Owners of sports and touring motorcycles clean and oil chains, change tyres and park for weeks, often on machines without a centre stand. They need a rear paddock stand: a wheeled lever that one person rolls in from behind, hooks under the two spools on the swingarm and presses down. The motorcycle must then stand upright unattended. The front wheel stays on the floor.

The stand lives in garages and paddocks, on concrete and asphalt, among damp, chain oil and cleaner. It is sold by mail order, and the buyer puts it together with ordinary hand tools.

The maker is a general metal goods firm. It can saw, bend, press, forge, machine, weld, heat-treat and coat, has moulders and casters among its suppliers, and buys standard hardware.

| Target | Value |
|---|---|
| Yearly volume | 20,000 |
| Heaviest motorcycle | 385 kg |
| Parked proof load, whole weight on the stand | 3.78 kN, no yielding |
| Lifting load, half the weight | 1.89 kN, 1.5 times that without yielding |
| Spool grooves | 12 to 20 mm diameter, 8 to 12 mm wide |
| Underside of grooves, tyre on the floor | 340 mm above the floor |
| Spacing of groove centres | 260 to 340 mm, without steps that miss a groove |
| Rise of the spools when parked | at least 25 mm |
| Push down on the grip, 200 kg motorcycle | at most 450 N |
| Pull up to release, same motorcycle | 100 to 200 N |
| Length and width in use | at most 900 and 650 mm |
| Largest packed piece, in plan | 600 x 550 mm |
| Mass | at most 6 kg |

**Design reasoning**

**What the loads ask**

Parked, each hook must take 3,780 / 2 = 1,890 N. Lifting, it takes 945 N, but the lever is then at its worst angle. Both cases are worked with the hooks slid in, where they overhang the frame most.

**Decisions**

1. **Gravity holds the stand down.** The spools could stop in front of the axles, with a latch to hold the handle. A latch that slips would drop the motorcycle. I let the load pass over the axles and park 108 mm behind them, ahead of the feet, which are 498 mm behind. The load then presses the handle down. The price is that the motorcycle sinks 16 mm after its highest point, and the release takes effort.

2. **Lever length.** The hook seats park 377 mm above the floor. To meet a spool at 340 mm the frame tilts 48 degrees. The spool is then 191 mm ahead of the axles and the grip 473 mm behind, so a 200 kg motorcycle needs 981 x 191 / 473 = 396 N. Using the full 900 mm of length would bring this to about 340 N, for 110 mm more tube a side and 0.3 kg. The shorter lever already passes, so I keep 790 mm.

3. **Three frame parts.** A one-piece frame, 790 mm long, cannot go in the carton. I split it into a handle, 535 x 457 mm, and two side frames, each about 316 x 371 mm with wheels on.

4. **One main tube, 32 x 2 mm in S355.** Its section modulus is 1,331 mm³. Parked, the axle region sees 1,890 N x 108 mm = 204 Nm fore and aft, and 1,890 x 82.5 = 156 Nm sideways. Together that is 257 Nm, or 193 MPa, with no help counted from the brace. A 28 x 2 tube would see 259 MPa before any weld or notch, which is less margin than I want. A 16 x 1.5 mm brace closes the triangle behind each bend. A crossbar of the same tube ties the handle's legs and takes a part of their opposite twists.

5. **A joint that fits 6 mm above the floor.** Bolted flanges lose: the tube's underside is only 6 mm up, so there is no room for bolts below it. Instead a 27 x 3.5 mm spigot, welded into each leg, enters the handle by 60 mm. Its modulus of 1,350 mm³ matches the leg's. One M8 bolt lies level through both, near the neutral line when the handle is pressed. Two curved saddles spread its pull and close a 4 mm slit; taking up the 1 mm of play needs only 3.1 mm of it. The bolt is 65 mm long, so that its plain shank, at least 36 mm, passes both socket walls, which end 34.5 mm from its head; a 50 mm bolt would bear on its thread in the second. Two 4 mm washers bring the nut out to the thread, which starts 43 mm from the head.

6. **Width set by a clamped slider.** A pin in a row of holes would be simple. But a 4 mm plate in an 8 mm groove has 4 mm of freedom, so holes that set both sides alike would need a 4 mm pitch, and even 3 mm holes would leave 1 mm of steel between them. A 20 mm square slider in a 25 mm square sleeve sets steplessly. Its shape resists the turning of the hook, and a knob clamps it. Friction holds only the width; the sleeve carries the weight. A small hole in the slider marks 50 mm of travel. There the slider sees about 180 MPa. An M8 bolt through its tail meets the sleeve at that point; without it the slider would pull right out, which could drop the motorcycle. The slider is 125 mm long for this, as the tail of a 100 mm one would by then be 8 mm inside the sleeve.

7. **Frames 425 mm apart.** The 650 mm width limit would allow 461 mm, but every millimetre outward adds one to the hooks' overhang on narrow swingarms. At 440 mm the hooks would come no closer than 275 mm, 15 mm too wide for the narrowest. At 425 mm the axle ends leave 313 mm for the tyre.

8. **Two wheels a side.** One wheel outside the frame would load it 33 mm off centre, a twist of 1,480 N x 33 mm = 49 Nm. A wheel on each flank of the bend shares the load. The 10 mm axle passes through a folded bracket.

9. **Grip and feet.** The loop rises 12 degrees, which gives 51 mm under the grip's rear instead of 6. A rise of 5.5 degrees would give 27 mm, which is little room for gloved fingers when the load pulls the grip down on them. The higher grip costs 16 N of push. Two plastic feet clip on just ahead of the neck, where the tube is straight.

**How the pieces are made**

- **Handle and side tubes:** sawn and draw-bent at radii of 64 mm or more. Each side tube has one bend in one plane, so left and right are alike.
- **Brace and crossbar:** sawn and coped. Vents let hot air out during welding.
- **Spigot, sleeve, slider:** sawn from stock tube and drilled.
- **Axle bracket, hook plate, saddle:** pressed from strip; 40,000 or more of each a year pays for the dies.
- **Wheels (PA6-GF30) and feet (PP):** injection moulded, with draft.
- **Axle:** cold headed, cross-drilled, and hardened to class 8.8.
- **Finish:** powder coat on the frames after welding, with sockets, bolt holes and threads plugged; zinc on hooks and saddles, so that the sliders keep their fit.
- **Bought:** M8 bolts, 65 mm for the joints and 35 mm for the slider stops, and lock nuts, M6 weld nuts, star knobs with studs, washers and R-clips.

**Order of assembly**

1. Weld the nut to each sleeve. Weld spigot, brace, axle bracket and sleeve to each side tube, then drill the spigot across.
2. Weld the crossbar into the handle and the hook plates to their sliders. Powder coat the three frames and zinc plate the hooks.
3. Fit the greased axles, wheels, washers and R-clips. Snap on the feet.
4. The buyer pushes the side frames into the handle, fits saddles, bolts, washers and nuts, slides in the hooks from the inboard side, fits their stop bolts, with the nuts just snug, and screws in the knobs.

**Check against the brief**

- **Parked, 3.78 kN:** not met at the slider's mark hole; the rest is to be tested, for the sake of the welded joints and the bolt holes. The tube (193 MPa) and axle (238, with one wheel taking its whole side) are below yield. So is the slider (180), except at its mark hole in the stretched top face: about 3 x 130 = 390 MPa, so the hole must move to a side face. The next tightest place is the bolt in the 2 mm socket wall: 156 Nm / 30 mm = 5.2 kN, on 16 mm², is 325 MPa, below the wall's yield of 355 MPa. How far the slit weakens the socket against this twist has to be worked out before release. A thread may bed in there once, by an estimated 0.2 mm. That is yielding, so the bolt's plain shank reaches through both socket walls.
- **Lifting, 1.89 kN:** to be tested, for the sake of the welded joints. The tube sees 180 Nm fore and aft and 78 Nm sideways, 148 MPa, or 222 MPa at 1.5 times, which is below yield. The axle, with one wheel taking its whole side, then sees 320 MPa, also below yield.
- **Spool grooves:** met. The seat radius is 16 mm and the plate 4 mm thick.
- **Spacing:** met. The marked travel gives 260 to 360 mm, without steps. Frames 440 mm apart would give 275 to 375 mm; the closer ones cost a little stance and 15 mm of tyre room.
- **Rise:** met, 37 mm.
- **Push down:** met, 396 N. The heaviest motorcycle needs 763 N, the whole weight of a 78 kg person.
- **Pull to release:** met, 981 x 108 / 737 = 144 N, before the stand's own weight, which adds less than its 55 N. The heaviest needs 277 N.
- **Length and width:** met, 790 and 614 mm.
- **Packed piece:** met, 535 x 457 mm.
- **Mass:** met, 5.6 kg by adding up the pieces.
- **Damp, oil and cleaner:** to be tested. The sockets' bare bores need grease or wax.
- **Weeks parked, on concrete and asphalt:** not shown. Creep of the plastic wheels, at about 370 N each under half the heaviest motorcycle, and their sinking into warm asphalt are to be tested.
- **Upright unattended:** the load holds the handle down; how far the motorcycle can lean sideways before it tips has yet to be worked out.
- **Hand tools:** met, two 13 mm spanners.

Other weak spots:

- The bolt's clearance lets each side frame twist about 0.4 degrees either way, some 2.5 mm at the hook. With the thinnest shank the standard allows, 7.78 mm, that becomes 1.3 degrees and 8 mm, so a closer shank must be specified.
- The load pulls the grip down on the fingers. The 51 mm of room under it is still to be tried with gloves on.
- The buyer fits the slider stops. If one is left out, its slider can pull right out, which could drop the motorcycle. This stays open until the maker fits hooks and stops before packing.
- Lifting the motorcycle's whole weight, front wheel included, is not a use of this stand.

design.py (build123d, millimetres) builds the pieces and their assembly, and ends with product, the parts list, where each made piece names the folder of its shop programs. Its other words: bodies: what moves as one, the first standing still; joins: how the copies of a body hold; joints: a tree, each at 0 in the pose drawn; after: joints that move first; holds_by: the pair that keeps a setting, or hand, or load; flexible: thin and springy; rolls: how it runs on the floor; order: each copy with the way it comes from, and how far; show: about six seconds of the product at work; comes_out: pulls right out; along: threaded on before the wire is fixed; carries: the load of its use; yearly: how many are made in a year; spec: the ratings, loads, sizes and flows of such a product.

FILE: design.py
"""Rear paddock stand for motorcycles. The axles lie along X at y = 0, the handle points to -Y."""

from math import asin, cos, degrees, radians, sin, sqrt, tan

from build123d import *


# Frame
TUBE_D = 32
TUBE_WALL = 2  # precision tube, EN 10305-3, with its inner seam bead cut flush
TUBE_EDGE = 1  # chamfer at both ends of a side tube
BAR_D = 16  # braces and crossbar
BAR_WALL = 1.5
VENT_D = 3  # lets hot air out of a bar while it is welded shut
BEND_R = 64
HALF_TRACK = 212.5  # middle of the stand to each side frame
HANDLE_Z = 22
LEG_L = 229  # from the corner of the centre lines
LEAN = 18  # of the uprights, toward the handle
SLEEVE_AT = 350  # up the upright, from the corner
CRADLE_H, CRADLE_PLAY = 3, 0.4  # the sleeve lies in a notch, welded all round
BRACE_AT = 167  # along the leg, from the corner
BRACE_TILT = 22.5

# Handle, measured from the mouths of its sockets
CRANK_AT = 126.8
CRANK_ANGLE = 32.5
LOOP_R = 98
LOOP_L = 119  # neck to the start of the grip
LOOP_RISE = 12  # room for gloved fingers under the grip
CROSSBAR_AT = 41  # behind the neck
SLIT_W, SLIT_L = 4, 47

# Frame joints: the overlap carries the bending, the saddles close the slit on the play, the bolt keys against twist
SPIGOT_D, SPIGOT_WALL = 27, 3.5
SPIGOT_L = 60  # in the socket, whose bore is kept free of powder
STUB_L = 75  # in the leg, which it doubles as far as under the brace
PLUG_D, PLUG_AT = 8, 63  # hole under the leg, filled by a plug weld to the stub
SHOULDER_L = 4  # leg to socket: the spigot's ring weld forms the shoulder here
BOLT_AT = 20
BOLT_D, BOLT_L, BOLT_PITCH = 8, 65, 1.25  # M8, its plain shank long enough to pass both socket walls
BOLT_THREAD = 22  # ISO 4014; it runs on under the nut, which follows the closing slit
BOLT_HOLE = 8.1  # jig-drilled in socket and spigot and kept free of powder, so that the joint has little twist
BOLT_AF, BOLT_HEAD_H = 13, 5.3
NUT_H, NUT_COLLAR_H = 6.8, 2.4
THICK_D, THICK_BORE, THICK_T = 21, 8.4, 4  # two washers bring each joint's nut out to the thread
SADDLE_L, SADDLE_T, SADDLE_WRAP, SADDLE_HOLE = 38, 2.5, 120, 9

# Hooks
SLEEVE_A, SLEEVE_WALL, SLEEVE_R, SLEEVE_L = 25, 2, 2.5, 55
SLIDER_A, SLIDER_R, SLIDER_L = 20, 2.5, 125
SLIDER_WALL = 2  # to bear the whole rating with the hooks slid in
MARK_D = 3  # a hole that comes out of the sleeve at the end of the hook's working travel
HOOK_TRAVEL = 50
STOP_L, STOP_HOLE = 35, 9  # M8 bolt through the slider's tail, whose head and nut meet the sleeve's end
HOOK_GAP = 3  # room for the weld between hook plate and sleeve
HOOK_T = 4
SEAT_R = 16  # takes swingarm spools with grooves of 12 to 20
HOOK_OUTLINE = [  # rearward and up from the slider's axis, corner radius
    (-13.5, -16, 15), (12.5, -16, 14), (20, 15, 50),  # heel
    (37.5, 38.5, 6), (27, 46.5, 6),  # short prong
    (7, 19.5, SEAT_R), (-19.5, 34, SEAT_R),  # seat
    (-5, 65, 9), (-26.5, 71, 9), (-32.5, 27, 100),  # long prong and back
]
KNOB_D, KNOB_H, KNOB_LOBES = 32, 7.5, 6
KNOB_CAP_D, KNOB_CAP_H, KNOB_DOME = 23, 1, 1.5
KNOB_HUB_D, KNOB_HUB_H = 13, 6
STUD_D, STUD_L, STUD_PITCH = 6, 12, 1  # M6, through the weld nut, its tip on the slider
STUD_ANCHOR = 10  # moulded into the knob
WELD_NUT_AF, WELD_NUT_H = 11, 5  # DIN 929
PILOT_D, PILOT_H, PILOT_HOLE = 7.9, 0.75, 8  # centres the weld nut in the sleeve's wall

# Wheels
WHEEL_D, WHEEL_W, WHEEL_BORE = 75, 27, 10.3
RIM_T, RIM_EDGE = 5, 1  # a rim of 6 would sink in the mould
CROWN = 0.7  # of the tread
HUB_D, HUB_W = 20, 28
WEB_T, WEB_FILLET = 3, 1
RIBS, RIB_T, RIB_H = 3, 2.2, 4
DRAFT = 1
AXLE_D, AXLE_L = 10, 105
AXLE_HEAD_D, AXLE_HEAD_H, AXLE_EDGE, AXLE_LEAD_IN, AXLE_ROOT_R = 13, 3, 0.5, 1, 0.2
AXLE_OFFSET = 24  # outside the bend's centre line
BRACKET_T, BRACKET_GAP, BRACKET_HOLE = 3, TUBE_D, 10.5  # a U whose cheeks are welded along both flanks of the bend
BRACKET_H, BRACKET_AXLE = 44, 18  # from its back to the cheeks' tips, and to the axle
BRACKET_BACK_W, BRACKET_TIP_W, BRACKET_TIP_R = 24, 42, 4
END_PLAY = 0.3  # at each face of a hub
WASHER_D, WASHER_BORE, WASHER_T = 18, 10.5, 1.6
CLIP_D, CLIP_HOLE, CLIP_TIP = 1.6, 2.5, 12  # R-clip: wire, its hole in the axle, and the straight leg beyond the axle's middle
CLIP_EYE_R, CLIP_EYE_AT, CLIP_BEND_R = 3, 13, 2.5

# Feet
FOOT_AT = 31  # in front of the neck
FOOT_L, FOOT_T, FOOT_WRAP, LIP_R = 22, 3, 230, 1
FOOT_BORE = 31.6  # sprung on the tube
PEG_D, PEG_H, PEG_HOLE = 5, 3, 5.5  # keeps the foot from sliding and turning
PAD_W, PAD_T, PAD_SLOPE = 25, 3, 45  # its flanks slope up to the clip
TREADS, TREAD_PITCH, TREAD_W, TREAD_H = 4, 7, 4, 1.5
RELIEF_H = 3  # cores the pad out under the peg

# Worked out
AXLE_Z = WHEEL_D / 2
STUB_DROP = (TUBE_D - SPIGOT_D) / 2 - TUBE_WALL  # the stub lies on the floor of the leg's bore, over its plug weld
LEG_Z = HANDLE_Z + STUB_DROP
AXLE_ANGLE = degrees(asin((LEG_Z + BEND_R - AXLE_Z) / (BEND_R + AXLE_OFFSET)))  # of the bend's centre, above level
CORNER_Y = BEND_R * tan(radians(45 + LEAN / 2)) - (BEND_R + AXLE_OFFSET) * cos(radians(AXLE_ANGLE))
UP = Vector(0, -sin(radians(LEAN)), cos(radians(LEAN)))
CRADLE_AT = SLEEVE_AT - SLEEVE_A / 2
VENT_AT = BRACE_AT - TUBE_D / 2 * tan(radians(BRACE_TILT))  # under the brace's foot
BRACE_L = BRACE_AT * cos(radians(LEAN)) / sin(radians(LEAN + BRACE_TILT))  # between centre lines
SOCKET_Y = CORNER_Y - LEG_L - SHOULDER_L
NECK = Vector(LOOP_R, -CRANK_AT - (HALF_TRACK - LOOP_R) / tan(radians(CRANK_ANGLE)), 0)
LOOP_WAY = Vector(0, -cos(radians(LOOP_RISE)), sin(radians(LOOP_RISE)))
FOOT_SPOT = NECK + Vector(0, FOOT_AT).rotate(Axis.Z, -CRANK_ANGLE)
WHEEL_X = (BRACKET_GAP + HUB_W) / 2 + BRACKET_T + END_PLAY  # from the side frame's plane
WASHER_X = WHEEL_X + HUB_W / 2 + END_PLAY
HEAD_X = WASHER_X + WASHER_T
CLIP_AT = 2 * HEAD_X + CLIP_HOLE / 2  # under the axle's head
HOOK_X = SLEEVE_L / 2 + HOOK_GAP  # inboard of the side frame's plane
MARK_AT = HOOK_GAP + HOOK_TRAVEL - MARK_D / 2 - SLIDER_L / 2  # outboard of the slider's middle
STOP_AT = SLEEVE_L / 2 + HOOK_TRAVEL + BOLT_AF / sqrt(3)  # outboard of the sleeve's middle, with the hook slid out
ON_BASE = (Align.CENTER, Align.CENTER, Align.MIN)
HANGING = (Align.CENTER, Align.CENTER, Align.MAX)


def side_path():
    with BuildLine() as path:
        FilletPolyline((0, -LEG_L, 0), (0, 0, 0), UP * (CRADLE_AT + CRADLE_H), radius=BEND_R)
    return path.wire()


def handle_path():
    grip = NECK + LOOP_WAY * LOOP_L
    with BuildLine() as path:
        FilletPolyline((HALF_TRACK, 0, 0), (HALF_TRACK, -CRANK_AT, 0), NECK, grip, radius=(LOOP_R, BEND_R))
        mirror(about=Plane.YZ)
        TangentArc(grip, (-LOOP_R, grip.Y, grip.Z), tangent=LOOP_WAY)
    return path.wire()


def make_side_tube():
    with BuildPart() as tube:
        with BuildSketch(Plane.XZ.offset(LEG_L)):
            Circle(TUBE_D / 2)
            Circle(TUBE_D / 2 - TUBE_WALL, mode=Mode.SUBTRACT)
        sweep(path=side_path())
        chamfer([end.outer_wire().edge() for end in tube.faces().filter_by(GeomType.PLANE)], TUBE_EDGE)
        with Locations(Rot(LEAN, 0, 0) * Pos(0, 0, CRADLE_AT)):
            Box(2 * TUBE_D, SLEEVE_A + CRADLE_PLAY, SLEEVE_A, align=ON_BASE, mode=Mode.SUBTRACT)
        with Locations((0, -VENT_AT, 0)):
            Cylinder(VENT_D / 2, TUBE_D, align=ON_BASE, mode=Mode.SUBTRACT)
        with Locations((0, PLUG_AT - LEG_L, 0)):
            Cylinder(PLUG_D / 2, TUBE_D, align=HANGING, mode=Mode.SUBTRACT)
    return tube.part


def make_handle_tube():
    with BuildPart() as tube:
        with BuildSketch(Plane.XZ):
            with Locations((HALF_TRACK, 0)):
                Circle(TUBE_D / 2)
                Circle(TUBE_D / 2 - TUBE_WALL, mode=Mode.SUBTRACT)
        sweep(path=handle_path())
        with Locations(Plane.YZ * Pos(-BOLT_AT, 0)):
            Hole(BOLT_HOLE / 2)
        with BuildSketch():
            with GridLocations(2 * HALF_TRACK, 0, 2, 1):
                SlotOverall(2 * SLIT_L, SLIT_W, rotation=90)
        extrude(amount=TUBE_D, mode=Mode.SUBTRACT)
        with Locations(FOOT_SPOT, (-FOOT_SPOT.X, FOOT_SPOT.Y)):
            Cylinder(PEG_HOLE / 2, TUBE_D, align=HANGING, mode=Mode.SUBTRACT)
    return tube.part


def make_brace():
    with BuildPart() as brace:
        with BuildSketch():
            Circle(BAR_D / 2)
            Circle(BAR_D / 2 - BAR_WALL, mode=Mode.SUBTRACT)
        extrude(amount=BRACE_L)
        with Locations(Rot(BRACE_TILT - 90, 0, 0), Pos(0, 0, BRACE_L) * Rot(BRACE_TILT + LEAN, 0, 0)):  # copes for leg and upright
            Cylinder(TUBE_D / 2, 4 * TUBE_D, mode=Mode.SUBTRACT)
    return brace.part


def make_crossbar():
    with BuildPart() as bar:
        with BuildSketch(Plane.YZ):
            Circle(BAR_D / 2)
            Circle(BAR_D / 2 - BAR_WALL, mode=Mode.SUBTRACT)
        extrude(amount=LOOP_R, both=True)
        with GridLocations(2 * LOOP_R, 0, 2, 1):  # copes
            Hole(TUBE_D / 2)
        Cylinder(VENT_D / 2, BAR_D, align=ON_BASE, mode=Mode.SUBTRACT)
    return bar.part


def make_spigot():
    """Along Z, with the leg's end at z = 0."""
    with BuildPart() as spigot:
        with BuildSketch(Plane.XY.offset(-STUB_L)):
            Circle(SPIGOT_D / 2)
            Circle(SPIGOT_D / 2 - SPIGOT_WALL, mode=Mode.SUBTRACT)
        extrude(amount=STUB_L + SHOULDER_L + SPIGOT_L)
        with Locations(Plane.YZ * Pos(0, SHOULDER_L + BOLT_AT)):
            Hole(BOLT_HOLE / 2)
    return spigot.part


def make_axle_bracket():
    """Its back lies on z = 0, and the axle runs along Y."""
    with BuildPart() as bracket:
        with BuildSketch(Plane.YZ):
            with Locations((0, BRACKET_H)):
                RectangleRounded(BRACKET_GAP + 2 * BRACKET_T, 2 * BRACKET_H, 2 * BRACKET_T)
            offset(amount=-BRACKET_T, mode=Mode.SUBTRACT)
        extrude(amount=BRACKET_TIP_W, both=True)
        with BuildSketch(Plane.XZ) as cheek:
            half = [(BRACKET_BACK_W / 2, 0), (BRACKET_BACK_W / 2, 3 * BRACKET_T), (BRACKET_TIP_W / 2, BRACKET_H)]
            Polygon(*half, *[(-x, z) for x, z in reversed(half)], align=None)
            fillet(cheek.vertices().group_by(Axis.Y)[-1], BRACKET_TIP_R)
            with Locations((0, BRACKET_AXLE)):
                Circle(BRACKET_HOLE / 2, mode=Mode.SUBTRACT)
        extrude(amount=BRACKET_GAP, both=True, mode=Mode.INTERSECT)
    return bracket.part


def make_sleeve():
    with BuildPart() as sleeve:
        with BuildSketch(Plane.YZ):
            RectangleRounded(SLEEVE_A, SLEEVE_A, SLEEVE_R)
            offset(amount=-SLEEVE_WALL, mode=Mode.SUBTRACT)
        extrude(amount=SLEEVE_L / 2, both=True)
        with Locations(Plane.XZ):
            Cylinder(PILOT_HOLE / 2, SLEEVE_A, align=ON_BASE, mode=Mode.SUBTRACT)
    return sleeve.part


def make_slider():
    with BuildPart() as slider:
        with BuildSketch(Plane.YZ):
            RectangleRounded(SLIDER_A, SLIDER_A, SLIDER_R)
            offset(amount=-SLIDER_WALL, mode=Mode.SUBTRACT)
        extrude(amount=SLIDER_L / 2, both=True)
        with Locations((MARK_AT, 0, 0)):
            Cylinder(MARK_D / 2, SLIDER_A, align=ON_BASE, mode=Mode.SUBTRACT)
        with Locations(Plane.XZ * Pos(STOP_AT + HOOK_X - SLIDER_L / 2, 0)):
            Hole(STOP_HOLE / 2)
    return slider.part


def make_hook_plate():
    with BuildPart() as plate:
        with BuildSketch() as outline:
            Polygon(*[(x, y) for x, y, _ in HOOK_OUTLINE], align=None)
            for x, y, radius in HOOK_OUTLINE:
                fillet(outline.vertices().sort_by_distance((x, y, 0))[0], radius)
        extrude(amount=HOOK_T)
    return plate.part


def make_saddle():
    """Curved about X, with its crown toward +Z."""
    with BuildPart() as saddle:
        with BuildSketch(Plane.XZ.rotated((SADDLE_WRAP / 2, 0, 0))):
            with Locations((0, (TUBE_D + SADDLE_T) / 2)):
                Rectangle(SADDLE_L, SADDLE_T)
        revolve(axis=-Axis.X, revolution_arc=SADDLE_WRAP)
        Hole(SADDLE_HOLE / 2)
    return saddle.part


def make_wheel():
    slope = tan(radians(DRAFT))
    bore, hub, rim, tread = WHEEL_BORE / 2, HUB_D / 2, WHEEL_D / 2 - RIM_T, WHEEL_D / 2
    web, side = WEB_T / 2, WHEEL_W / 2
    with BuildPart() as wheel:
        with BuildSketch(Plane.XZ) as section:
            with BuildLine():
                Polyline((tread - CROWN, side), (rim, side), (rim - slope * side, web), (hub + slope * side, web),
                         (hub, HUB_W / 2), (bore, HUB_W / 2), (bore, 0), (tread, 0))
                TangentArc((tread, 0), (tread - CROWN, side), tangent=(0, 1))
            make_face()
            fillet(section.vertices().group_by(Axis.Y)[1], WEB_FILLET)
            fillet(section.vertices().sort_by_distance((tread, side, 0))[0], RIM_EDGE)
        revolve(axis=Axis.Z)
        with BuildSketch():
            with PolarLocations((bore + tread) / 2, RIBS):
                Rectangle(rim - hub + RIM_T / 2, RIB_T)
        extrude(amount=web + RIB_H, taper=DRAFT)
        mirror(about=Plane.XY)
    return wheel.part


def make_axle():
    with BuildPart() as axle:
        Cylinder(AXLE_HEAD_D / 2, AXLE_HEAD_H, align=ON_BASE)
        Cylinder(AXLE_D / 2, AXLE_L, align=HANGING)
        fillet(axle.edges().filter_by(GeomType.CIRCLE).group_by(Axis.Z)[1].sort_by(SortBy.RADIUS)[0], AXLE_ROOT_R)
        chamfer(axle.edges().sort_by(Axis.Z)[-1], AXLE_EDGE)
        chamfer(axle.edges().sort_by(Axis.Z)[0], AXLE_LEAD_IN)
        with Locations(Plane.YZ * Pos(0, -CLIP_AT)):
            Hole(CLIP_HOLE / 2)
    return axle.part


def make_foot():
    """A C-clip about Z, open toward +Y, on a ribbed pad."""
    with BuildPart() as foot:
        with BuildSketch() as section:
            Circle(FOOT_BORE / 2 + FOOT_T)
            with Locations((0, TREAD_H - HANDLE_Z)):
                Rectangle(PAD_W, PAD_T - TREAD_H, align=(Align.CENTER, Align.MIN))
                with GridLocations(TREAD_PITCH, 0, TREADS, 1):
                    Rectangle(TREAD_W, 2 * TREAD_H)
            with Locations((0, PAD_T - HANDLE_Z)):
                Trapezoid(PAD_W, HANDLE_Z / 3, PAD_SLOPE, align=(Align.CENTER, Align.MIN))
            with Locations((0, -HANDLE_Z)):
                Rectangle(TREAD_PITCH - TREAD_W, 2 * RELIEF_H, mode=Mode.SUBTRACT)
            Circle(FOOT_BORE / 2, mode=Mode.SUBTRACT)
            lip = TUBE_D * tan(radians(FOOT_WRAP / 2 - 90))
            Polygon((0, 0), (TUBE_D, lip), (0, 2 * TUBE_D), (-TUBE_D, lip), align=None, mode=Mode.SUBTRACT)
            fillet(section.vertices().sort_by(Axis.Y)[-4:], LIP_R)
        extrude(amount=FOOT_L / 2, taper=DRAFT)
        mirror(about=Plane.XY)
        with BuildSketch(Plane.XZ.offset(FOOT_BORE / 2 - PEG_H)):
            Circle(PEG_D / 2)
        extrude(amount=PEG_H + FOOT_T / 2)
    return foot.part


# Bought parts


def make_knob():
    with BuildPart() as knob:
        with BuildSketch(Plane.XY.offset(KNOB_HUB_H)) as star:
            Circle(KNOB_D / 2)
            with PolarLocations(KNOB_D * 0.62, KNOB_LOBES):
                Circle(KNOB_D * 0.21, mode=Mode.SUBTRACT)
            fillet(star.vertices(), KNOB_D / 16)
        extrude(amount=KNOB_H)
        fillet(knob.edges().group_by(Axis.Z)[-1], 1)
        with BuildSketch(Plane.XZ):  # hub and domed cap
            top = KNOB_HUB_H + KNOB_H + KNOB_CAP_H
            with BuildLine():
                Polyline((0, top + KNOB_DOME), (0, 0), (KNOB_HUB_D / 2, 0), (KNOB_HUB_D / 2, KNOB_HUB_H), (KNOB_CAP_D / 2, KNOB_HUB_H + 1), (KNOB_CAP_D / 2, top))
                TangentArc((0, top + KNOB_DOME), (KNOB_CAP_D / 2, top), tangent=(1, 0))
            make_face()
        revolve(axis=Axis.Z)
        Cylinder(STUD_D / 2, STUD_ANCHOR, align=ON_BASE, mode=Mode.SUBTRACT)
    return knob.part


def make_knob_stud():
    with BuildPart() as stud:
        with Locations((0, 0, -STUD_L)):
            Cylinder(STUD_D / 2, STUD_L + STUD_ANCHOR, align=ON_BASE)
        chamfer(stud.edges().sort_by(Axis.Z)[0], 0.6 * STUD_PITCH)
    return stud.part


def hexagon(across_flats, height):
    """A bolt head or nut blank on z = 0, its corners chamfered."""
    with BuildPart() as blank:
        corner = across_flats / sqrt(3)
        Cylinder(corner + 0.01, height, align=ON_BASE)
        chamfer(blank.edges().filter_by(GeomType.CIRCLE), 0.8 * (corner - across_flats / 2))
        with BuildSketch():
            RegularPolygon(corner, 6)
        extrude(amount=height, mode=Mode.INTERSECT)
    return blank.part


def make_weld_nut():
    with BuildPart() as nut:
        add(hexagon(WELD_NUT_AF, WELD_NUT_H))
        Cylinder(PILOT_D / 2, PILOT_H, align=HANGING)
        Hole(STUD_D / 2)
    return nut.part


def make_bolt(length=BOLT_L):
    with BuildPart() as bolt:
        add(hexagon(BOLT_AF, BOLT_HEAD_H))
        Cylinder(BOLT_D / 2, length, align=HANGING)
        chamfer(bolt.edges().sort_by(Axis.Z)[0], 0.6)
    return bolt.part


def make_stop_bolt():
    return make_bolt(STOP_L)


def make_lock_nut():
    with BuildPart() as nut:
        add(hexagon(BOLT_AF, NUT_H))
        with Locations((0, 0, NUT_H)):
            Cone(0.47 * BOLT_AF, 0.4 * BOLT_AF, NUT_COLLAR_H, align=ON_BASE)
        Hole(BOLT_D / 2)
    return nut.part


def make_washer():
    with BuildPart() as washer:
        Cylinder(WASHER_D / 2, WASHER_T, align=ON_BASE)
        Hole(WASHER_BORE / 2)
    return washer.part


def make_thick_washer():
    with BuildPart() as washer:
        Cylinder(THICK_D / 2, THICK_T, align=ON_BASE)
        Hole(THICK_BORE / 2)
    return washer.part


def make_r_clip():
    """The axle runs along Z. The straight leg lies on X, the eye toward -X, and the bowed leg grips the axle on +Y."""
    grip = (AXLE_D + CLIP_D) / 2
    with BuildPart() as clip:
        with BuildLine() as wire:
            leg = Line((CLIP_TIP, 0), (-CLIP_EYE_AT, 0))
            eye = JernArc(leg @ 1, (-1, 0), CLIP_EYE_R, -210)
            bow = CenterArc((0, 0), grip, 135, -90)
            Spline(eye @ 1, bow @ 0, tangents=(eye % 1, bow % 0))
            lip = JernArc(bow @ 1, bow % 1, CLIP_BEND_R, 85)
            PolarLine(lip @ 1, CLIP_BEND_R, direction=lip % 1)
        with BuildSketch(Plane.YZ.offset(CLIP_TIP)):
            Circle(CLIP_D / 2)
        sweep(path=wire.wire())
    return clip.part


# Places, left (-X) then right (+X)
SIDES = (-1, 1)
CORNERS = [Pos(s * HALF_TRACK, CORNER_Y, LEG_Z) for s in SIDES]
TOPS = [corner * Rot(LEAN, 0, 0) * Pos(0, 0, SLEEVE_AT) for corner in CORNERS]
REARWARD = [top * Rot(90, 0, 0) for top in TOPS]  # Z along the knob's stud
STOPS = [at * Pos(s * STOP_AT, 0, 0) for s, at in zip(SIDES, REARWARD)]
AXLES = [Pos(s * HALF_TRACK, 0, AXLE_Z) * Rot(0, s * 90, 0) for s in SIDES]  # Z outboard
BRACKETS = [Pos(s * HALF_TRACK, 0, AXLE_Z) * Rot(90 - AXLE_ANGLE, 0, 0) * Rot(0, 0, 90) * Pos(0, 0, -BRACKET_AXLE) for s in SIDES]
BOLTS = [Pos(s * HALF_TRACK, SOCKET_Y - BOLT_AT, HANDLE_Z) * Rot(0, s * 90, 0) * Rot(0, 0, 90) for s in SIDES]  # Z outboard
HANDLE = Pos(0, SOCKET_Y, HANDLE_Z)
FEET = [HANDLE * Pos(s * FOOT_SPOT.X, FOOT_SPOT.Y) * Rot(0, 0, -s * CRANK_ANGLE) * Rot(90, 0, 0) for s in SIDES]
FLIP = Rot(180, 0, 0)

if __name__ == "__main__":
    side_tube, brace, spigot, bracket, sleeve, weld_nut = make_side_tube(), make_brace(), make_spigot(), make_axle_bracket(), make_sleeve(), make_weld_nut()
    slider, hook_plate, knob, knob_stud = make_slider(), make_hook_plate(), make_knob(), make_knob_stud()
    wheel, axle, washer, r_clip = make_wheel(), make_axle(), make_washer(), make_r_clip()
    saddle, bolt, lock_nut, foot = make_saddle(), make_bolt(), make_lock_nut(), make_foot()
    thick_washer, stop_bolt = make_thick_washer(), make_stop_bolt()
    assembly = Compound(children=[
        HANDLE * make_handle_tube(),  # Handle tube-1
        HANDLE * Pos(Vector(0, NECK.Y, 0) + LOOP_WAY * CROSSBAR_AT) * Rot(-90 - LOOP_RISE, 0, 0) * make_crossbar(),  # Crossbar-1
        *[at * foot for at in FEET],  # Foot
        *[at * side_tube for at in CORNERS],  # Side tube
        *[at * Pos(0, -BRACE_AT, 0) * Rot(-BRACE_TILT, 0, 0) * brace for at in CORNERS],  # Brace
        *[at * Pos(0, -LEG_L, -STUB_DROP) * Rot(90, 0, 0) * spigot for at in CORNERS],  # Spigot
        *[at * bracket for at in BRACKETS],  # Axle bracket
        *[at * sleeve for at in TOPS],  # Sleeve
        *[at * Pos(0, 0, SLEEVE_A / 2) * weld_nut for at in REARWARD],  # Weld nut
        *[at * Rot(0, 0, 90 - s * 90) * Pos(SLIDER_L / 2 - HOOK_X, 0, 0) * slider for s, at in zip(SIDES, TOPS)],  # Slider
        *[at * Pos(HOOK_T / 2 - s * (HOOK_X + HOOK_T / 2), 0, 0) * Rot(90, -90, 0) * hook_plate for s, at in zip(SIDES, TOPS)],  # Hook plate
        *[at * Pos(0, 0, SLIDER_A / 2 + STUD_L) * knob for at in REARWARD],  # Knob
        *[at * Pos(0, 0, SLIDER_A / 2 + STUD_L) * knob_stud for at in REARWARD],  # Knob stud
        *[at * turn * saddle for at in BOLTS for turn in (Rot(), FLIP)],  # Saddle
        *[at * Pos(0, 0, TUBE_D / 2 + SADDLE_T) * bolt for at in BOLTS],  # Bolt
        *[at * FLIP * Pos(0, 0, TUBE_D / 2 + SADDLE_T + n * THICK_T) * thick_washer for at in BOLTS for n in (0, 1)],  # Thick washer
        *[at * Pos(0, 0, SLIDER_A / 2) * stop_bolt for at in STOPS],  # Stop bolt
        *[at * FLIP * Pos(0, 0, seat) * lock_nut for places, seat in ((BOLTS, TUBE_D / 2 + SADDLE_T + 2 * THICK_T), (STOPS, SLIDER_A / 2)) for at in places],  # Lock nut
        *[Pos(s * (HALF_TRACK + x), 0, AXLE_Z) * Rot(0, 90, 0) * Rot(0, 0, 45) * wheel for s in SIDES for x in (WHEEL_X, -WHEEL_X)],  # Wheel
        *[at * Pos(0, 0, HEAD_X) * axle for at in AXLES],  # Axle
        *[at * turn * Pos(0, 0, WASHER_X) * washer for at in AXLES for turn in (Rot(), FLIP)],  # Washer
        *[Pos(s * (HALF_TRACK + HEAD_X - CLIP_AT), 0, AXLE_Z) * Rot(0, -90, 0) * r_clip for s in SIDES],  # R-clip
    ])

STEEL, RED, ZINC, BLACK = "structural steel S355", "#d5121e paint", "zinc steel", "black plastic"

KNOB = "star knob 32, six lobes, M6x12 stud"
ALONG_STUD = Vector(0, -UP.Z, UP.Y)
WHEELS = {"left outer wheel": "Wheel-1", "left inner wheel": "Wheel-2", "right outer wheel": "Wheel-3", "right inner wheel": "Wheel-4"}
HANDS = [(1, -1, "left"), (2, 1, "right")]  # copy number, side, name
RATING = 3780  # newtons: 850 lb, parked, all of it on the hooks; a lift raises half, as the motorcycle's front wheel stays on the floor

product = {
    "name": "Rear motorcycle paddock stand",
    "yearly": 20000,
    "pieces": {
        "Handle tube": {"folder": "handle_tube", "material": STEEL, "finish": RED},
        "Crossbar": {"folder": "crossbar", "material": STEEL, "finish": RED},
        "Side tube": {"folder": "side_tube", "material": STEEL, "finish": RED},
        "Brace": {"folder": "brace", "material": STEEL, "finish": RED},
        "Spigot": {"folder": "spigot", "material": STEEL, "finish": RED},
        "Axle bracket": {"folder": "axle_bracket", "material": "mild steel S235", "finish": RED},
        "Sleeve": {"folder": "sleeve", "material": STEEL, "finish": RED},
        "Slider": {"folder": "slider", "material": STEEL, "finish": ZINC},
        "Hook plate": {"folder": "hook_plate", "material": STEEL, "finish": ZINC},
        "Saddle": {"folder": "saddle", "material": "steel DC01", "finish": ZINC},
        "Wheel": {"folder": "wheel", "material": "PA6-GF30", "finish": BLACK},
        "Axle": {"folder": "axle", "material": "bolt steel 23MnB4", "finish": "blackened steel"},
        "Foot": {"folder": "foot", "material": "PP", "finish": BLACK},
        "Weld nut": {"bought": "hexagon weld nut DIN 929 M6, unplated", "material": "mild steel", "finish": RED, "grams": 3,
                     "threads": [{"male": False, "d": STUD_D, "pitch": STUD_PITCH, "from": [0, 0, -PILOT_H], "to": [0, 0, WELD_NUT_H]}]},
        "Knob": {"bought": KNOB, "material": "pa6, glass-filled", "finish": BLACK, "grams": 8},
        "Knob stud": {"bought": KNOB, "material": "zinc steel", "finish": ZINC, "grams": 4.4,
                      "threads": [{"male": True, "d": STUD_D, "pitch": STUD_PITCH, "from": [0, 0, 0], "to": [0, 0, -STUD_L]}]},
        "Bolt": {"bought": "hexagon bolt ISO 4014 M8x65, class 8.8", "material": "zinc steel", "finish": ZINC, "grams": 31,
                 "threads": [{"male": True, "d": BOLT_D, "pitch": BOLT_PITCH, "from": [0, 0, BOLT_THREAD - BOLT_L], "to": [0, 0, -BOLT_L]}]},
        "Thick washer": {"bought": "thick washer, 8.4 x 21 x 4, zinc-plated", "material": "mild steel", "finish": ZINC, "grams": 9.1},
        "Stop bolt": {"bought": "hexagon screw ISO 4017 M8x35, class 8.8", "material": "zinc steel", "finish": ZINC, "grams": 18,
                      "threads": [{"male": True, "d": BOLT_D, "pitch": BOLT_PITCH, "from": [0, 0, -3 * BOLT_PITCH], "to": [0, 0, -STOP_L]}]},
        "Lock nut": {"bought": "ISO7040 M8"},
        "Washer": {"bought": "small washer ISO 7092, 10.5 x 18 x 1.6", "material": "mild steel", "finish": ZINC, "grams": 2.1},
        "R-clip": {"bought": "R-clip 1.6 x 29, for 8 to 10 mm pin, zinc-plated", "material": "spring steel", "finish": ZINC, "grams": 1, "flexible": True},
    },
    "bodies": {
        "axles": ["Axle-1", "Axle-2"],  # with washers and R-clips; the two are separate, and each floats, greased, in its bracket
        "frame": ["Handle tube-1", "Crossbar-1", *[f"{piece}-{n}" for piece in ("Saddle", "Thick washer") for n in (1, 2, 3, 4)],
                  *[f"{piece}-{n}" for piece in ("Foot", "Side tube", "Brace", "Spigot", "Axle bracket", "Sleeve", "Weld nut", "Bolt", "Lock nut") for n in (1, 2)]],
        **{name: [copy] for name, copy in WHEELS.items()},
        **{f"{hand} hook": [f"Slider-{n}", f"Hook plate-{n}", f"Stop bolt-{n}", f"Lock nut-{n + 2}"] for n, s, hand in HANDS},
        **{f"{hand} knob": [f"Knob-{n}", f"Knob stud-{n}"] for n, s, hand in HANDS},
    },
    "joins": [  # the nuts are projection welded, all else is MIG, in jigs before coating
        ["Crossbar-1", "Handle tube-1", "weld"],
        *[[f"{piece}-{n}", f"Side tube-{n}", "weld"] for piece in ("Spigot", "Brace", "Axle bracket", "Sleeve") for n in (1, 2)],
        *[[f"Weld nut-{n}", f"Sleeve-{n}", "weld"] for n in (1, 2)],
        *[[f"Hook plate-{n}", f"Slider-{n}", "weld"] for n in (1, 2)],
        *[[f"Foot-{n}", "Handle tube-1", "snap"] for n in (1, 2)],
        *[[f"R-clip-{n}", f"Axle-{n}", "clamp"] for n in (1, 2)],
    ],
    "joints": [
        {"name": "lift", "type": "hinge", "on": "axles", "moves": "frame", "at": [0, 0, AXLE_Z], "axis": [-1, 0, 0], "holds_by": "hand",
         "range": [0, 107.7]},  # from the feet on the floor, where the load holds it past centre, to the hooks on the floor
        *[{"name": name, "type": "hinge", "on": "axles", "moves": name, "at": [s * (HALF_TRACK + x), 0, AXLE_Z], "axis": [1, 0, 0]}
          for name, (s, x) in zip(WHEELS, [(s, x) for s in SIDES for x in (WHEEL_X, -WHEEL_X)])],
        *[{"name": f"{hand} knob", "type": "screw", "on": "frame", "moves": f"{hand} knob", "at": TOPS[n - 1].position, "axis": ALONG_STUD,
           "pitch": STUD_PITCH, "range": [0, 360 * STUD_L / STUD_PITCH], "comes_out": True} for n, s, hand in HANDS],
        # A hook's weld bead, which is not drawn, stops it at 0, and its stop bolt at the end of its travel
        *[{"name": f"{hand} hook", "type": "slide", "on": "frame", "moves": f"{hand} hook", "at": TOPS[n - 1].position, "axis": [-s, 0, 0],
           "range": [0, HOOK_TRAVEL], "after": {f"{hand} knob": 360}, "holds_by": [f"Knob stud-{n}", f"Slider-{n}"]} for n, s, hand in HANDS],
    ],
    "rolls": {"along": [0, 1, 0], "wheels": [[name, copy] for name, copy in WHEELS.items()]},
    "carries": [{"on": ["Hook plate-1", "Hook plate-2"], "newtons": RATING}],
    "order": [  # each weldment is coated after its last weld, before wheels or feet go on
        *[step for n, s, hand in HANDS for step in (
            {"group": f"{hand} sleeve", "steps": [{"put": [f"Sleeve-{n}"]}, {"put": [f"Weld nut-{n}"], "from": ALONG_STUD, "travel": 20}]},
            {"group": f"{hand} frame", "steps": [
                {"put": [f"Side tube-{n}"]},
                {"put": [f"Spigot-{n}"], "from": [0, -1, 0], "travel": 90},
                {"put": [f"Brace-{n}"], "from": [0, -1, 1], "travel": 60},
                {"put": [f"Axle bracket-{n}"], "from": [0, 1, -1], "travel": 50},
                {"put": [f"@{hand} sleeve"], "from": UP, "travel": 30},
                {"put": [f"Wheel-{2 * n - 1}"], "from": [s, 0, 0], "travel": 40},
                {"put": [f"Washer-{2 * n - 1}"], "from": [s, 0, 0], "travel": 20},
                {"put": [f"Axle-{n}"], "from": [s, 0, 0], "travel": 120},
                {"put": [f"Wheel-{2 * n}"], "from": [-s, 0, 0], "travel": 50},
                {"put": [f"Washer-{2 * n}"], "from": [-s, 0, 0], "travel": 20},
                {"put": [f"R-clip-{n}"], "from": [0, 0, -1], "travel": 25}]},
            {"group": f"{hand} hook", "steps": [{"put": [f"Slider-{n}"]}, {"put": [f"Hook plate-{n}"], "from": [-s, 0, 0], "travel": 20}]})],
        {"put": ["Handle tube-1"]},
        {"put": ["Crossbar-1"], "from": -LOOP_WAY, "travel": 120},
        {"put": ["Foot-1", "Foot-2"], "from": [0, 0, -1], "travel": 40},
        *[step for n, s, hand in HANDS for step in (
            {"put": [f"@{hand} frame"], "from": [0, 1, 0], "travel": 80},
            {"put": [f"Saddle-{2 * n - 1}"], "from": [s, 0, 0], "travel": 30},
            {"put": [f"Bolt-{n}"], "from": [s, 0, 0], "travel": 75},
            {"put": [f"Saddle-{2 * n}"], "from": [-s, 0, 0], "travel": 45},
            {"put": [f"Thick washer-{2 * n - 1}"], "from": [-s, 0, 0], "travel": 40},
            {"put": [f"Thick washer-{2 * n}"], "from": [-s, 0, 0], "travel": 40},
            {"put": [f"Lock nut-{n}"], "from": [-s, 0, 0], "travel": 30},
            {"put": [f"@{hand} hook"], "from": [-s, 0, 0], "travel": 135},
            {"put": [f"Stop bolt-{n}"], "from": ALONG_STUD, "travel": 45},
            {"put": [f"Lock nut-{n + 2}"], "from": -ALONG_STUD, "travel": 25},
            {"put": [f"Knob-{n}", f"Knob stud-{n}"], "from": ALONG_STUD, "travel": 20})],
    ],
    "show": [
        {"move": {"left knob": 360, "right knob": 360}, "seconds": 0.7},
        {"move": {"left hook": HOOK_TRAVEL, "right hook": HOOK_TRAVEL}, "seconds": 1},
        {"move": {"left knob": 0, "right knob": 0}, "seconds": 0.7},
        {"move": {"lift": 55}, "seconds": 1.2},
        {"move": {"roll": 120}, "seconds": 1},
        {"move": {"lift": 0}, "seconds": 1.6},
    ],
    "spec": {"grams": 5600, "loads": [{"on": f"Hook plate-{n}", "newtons": RATING / 2, "way": [0, 0, -1]} for n in (1, 2)]},
}
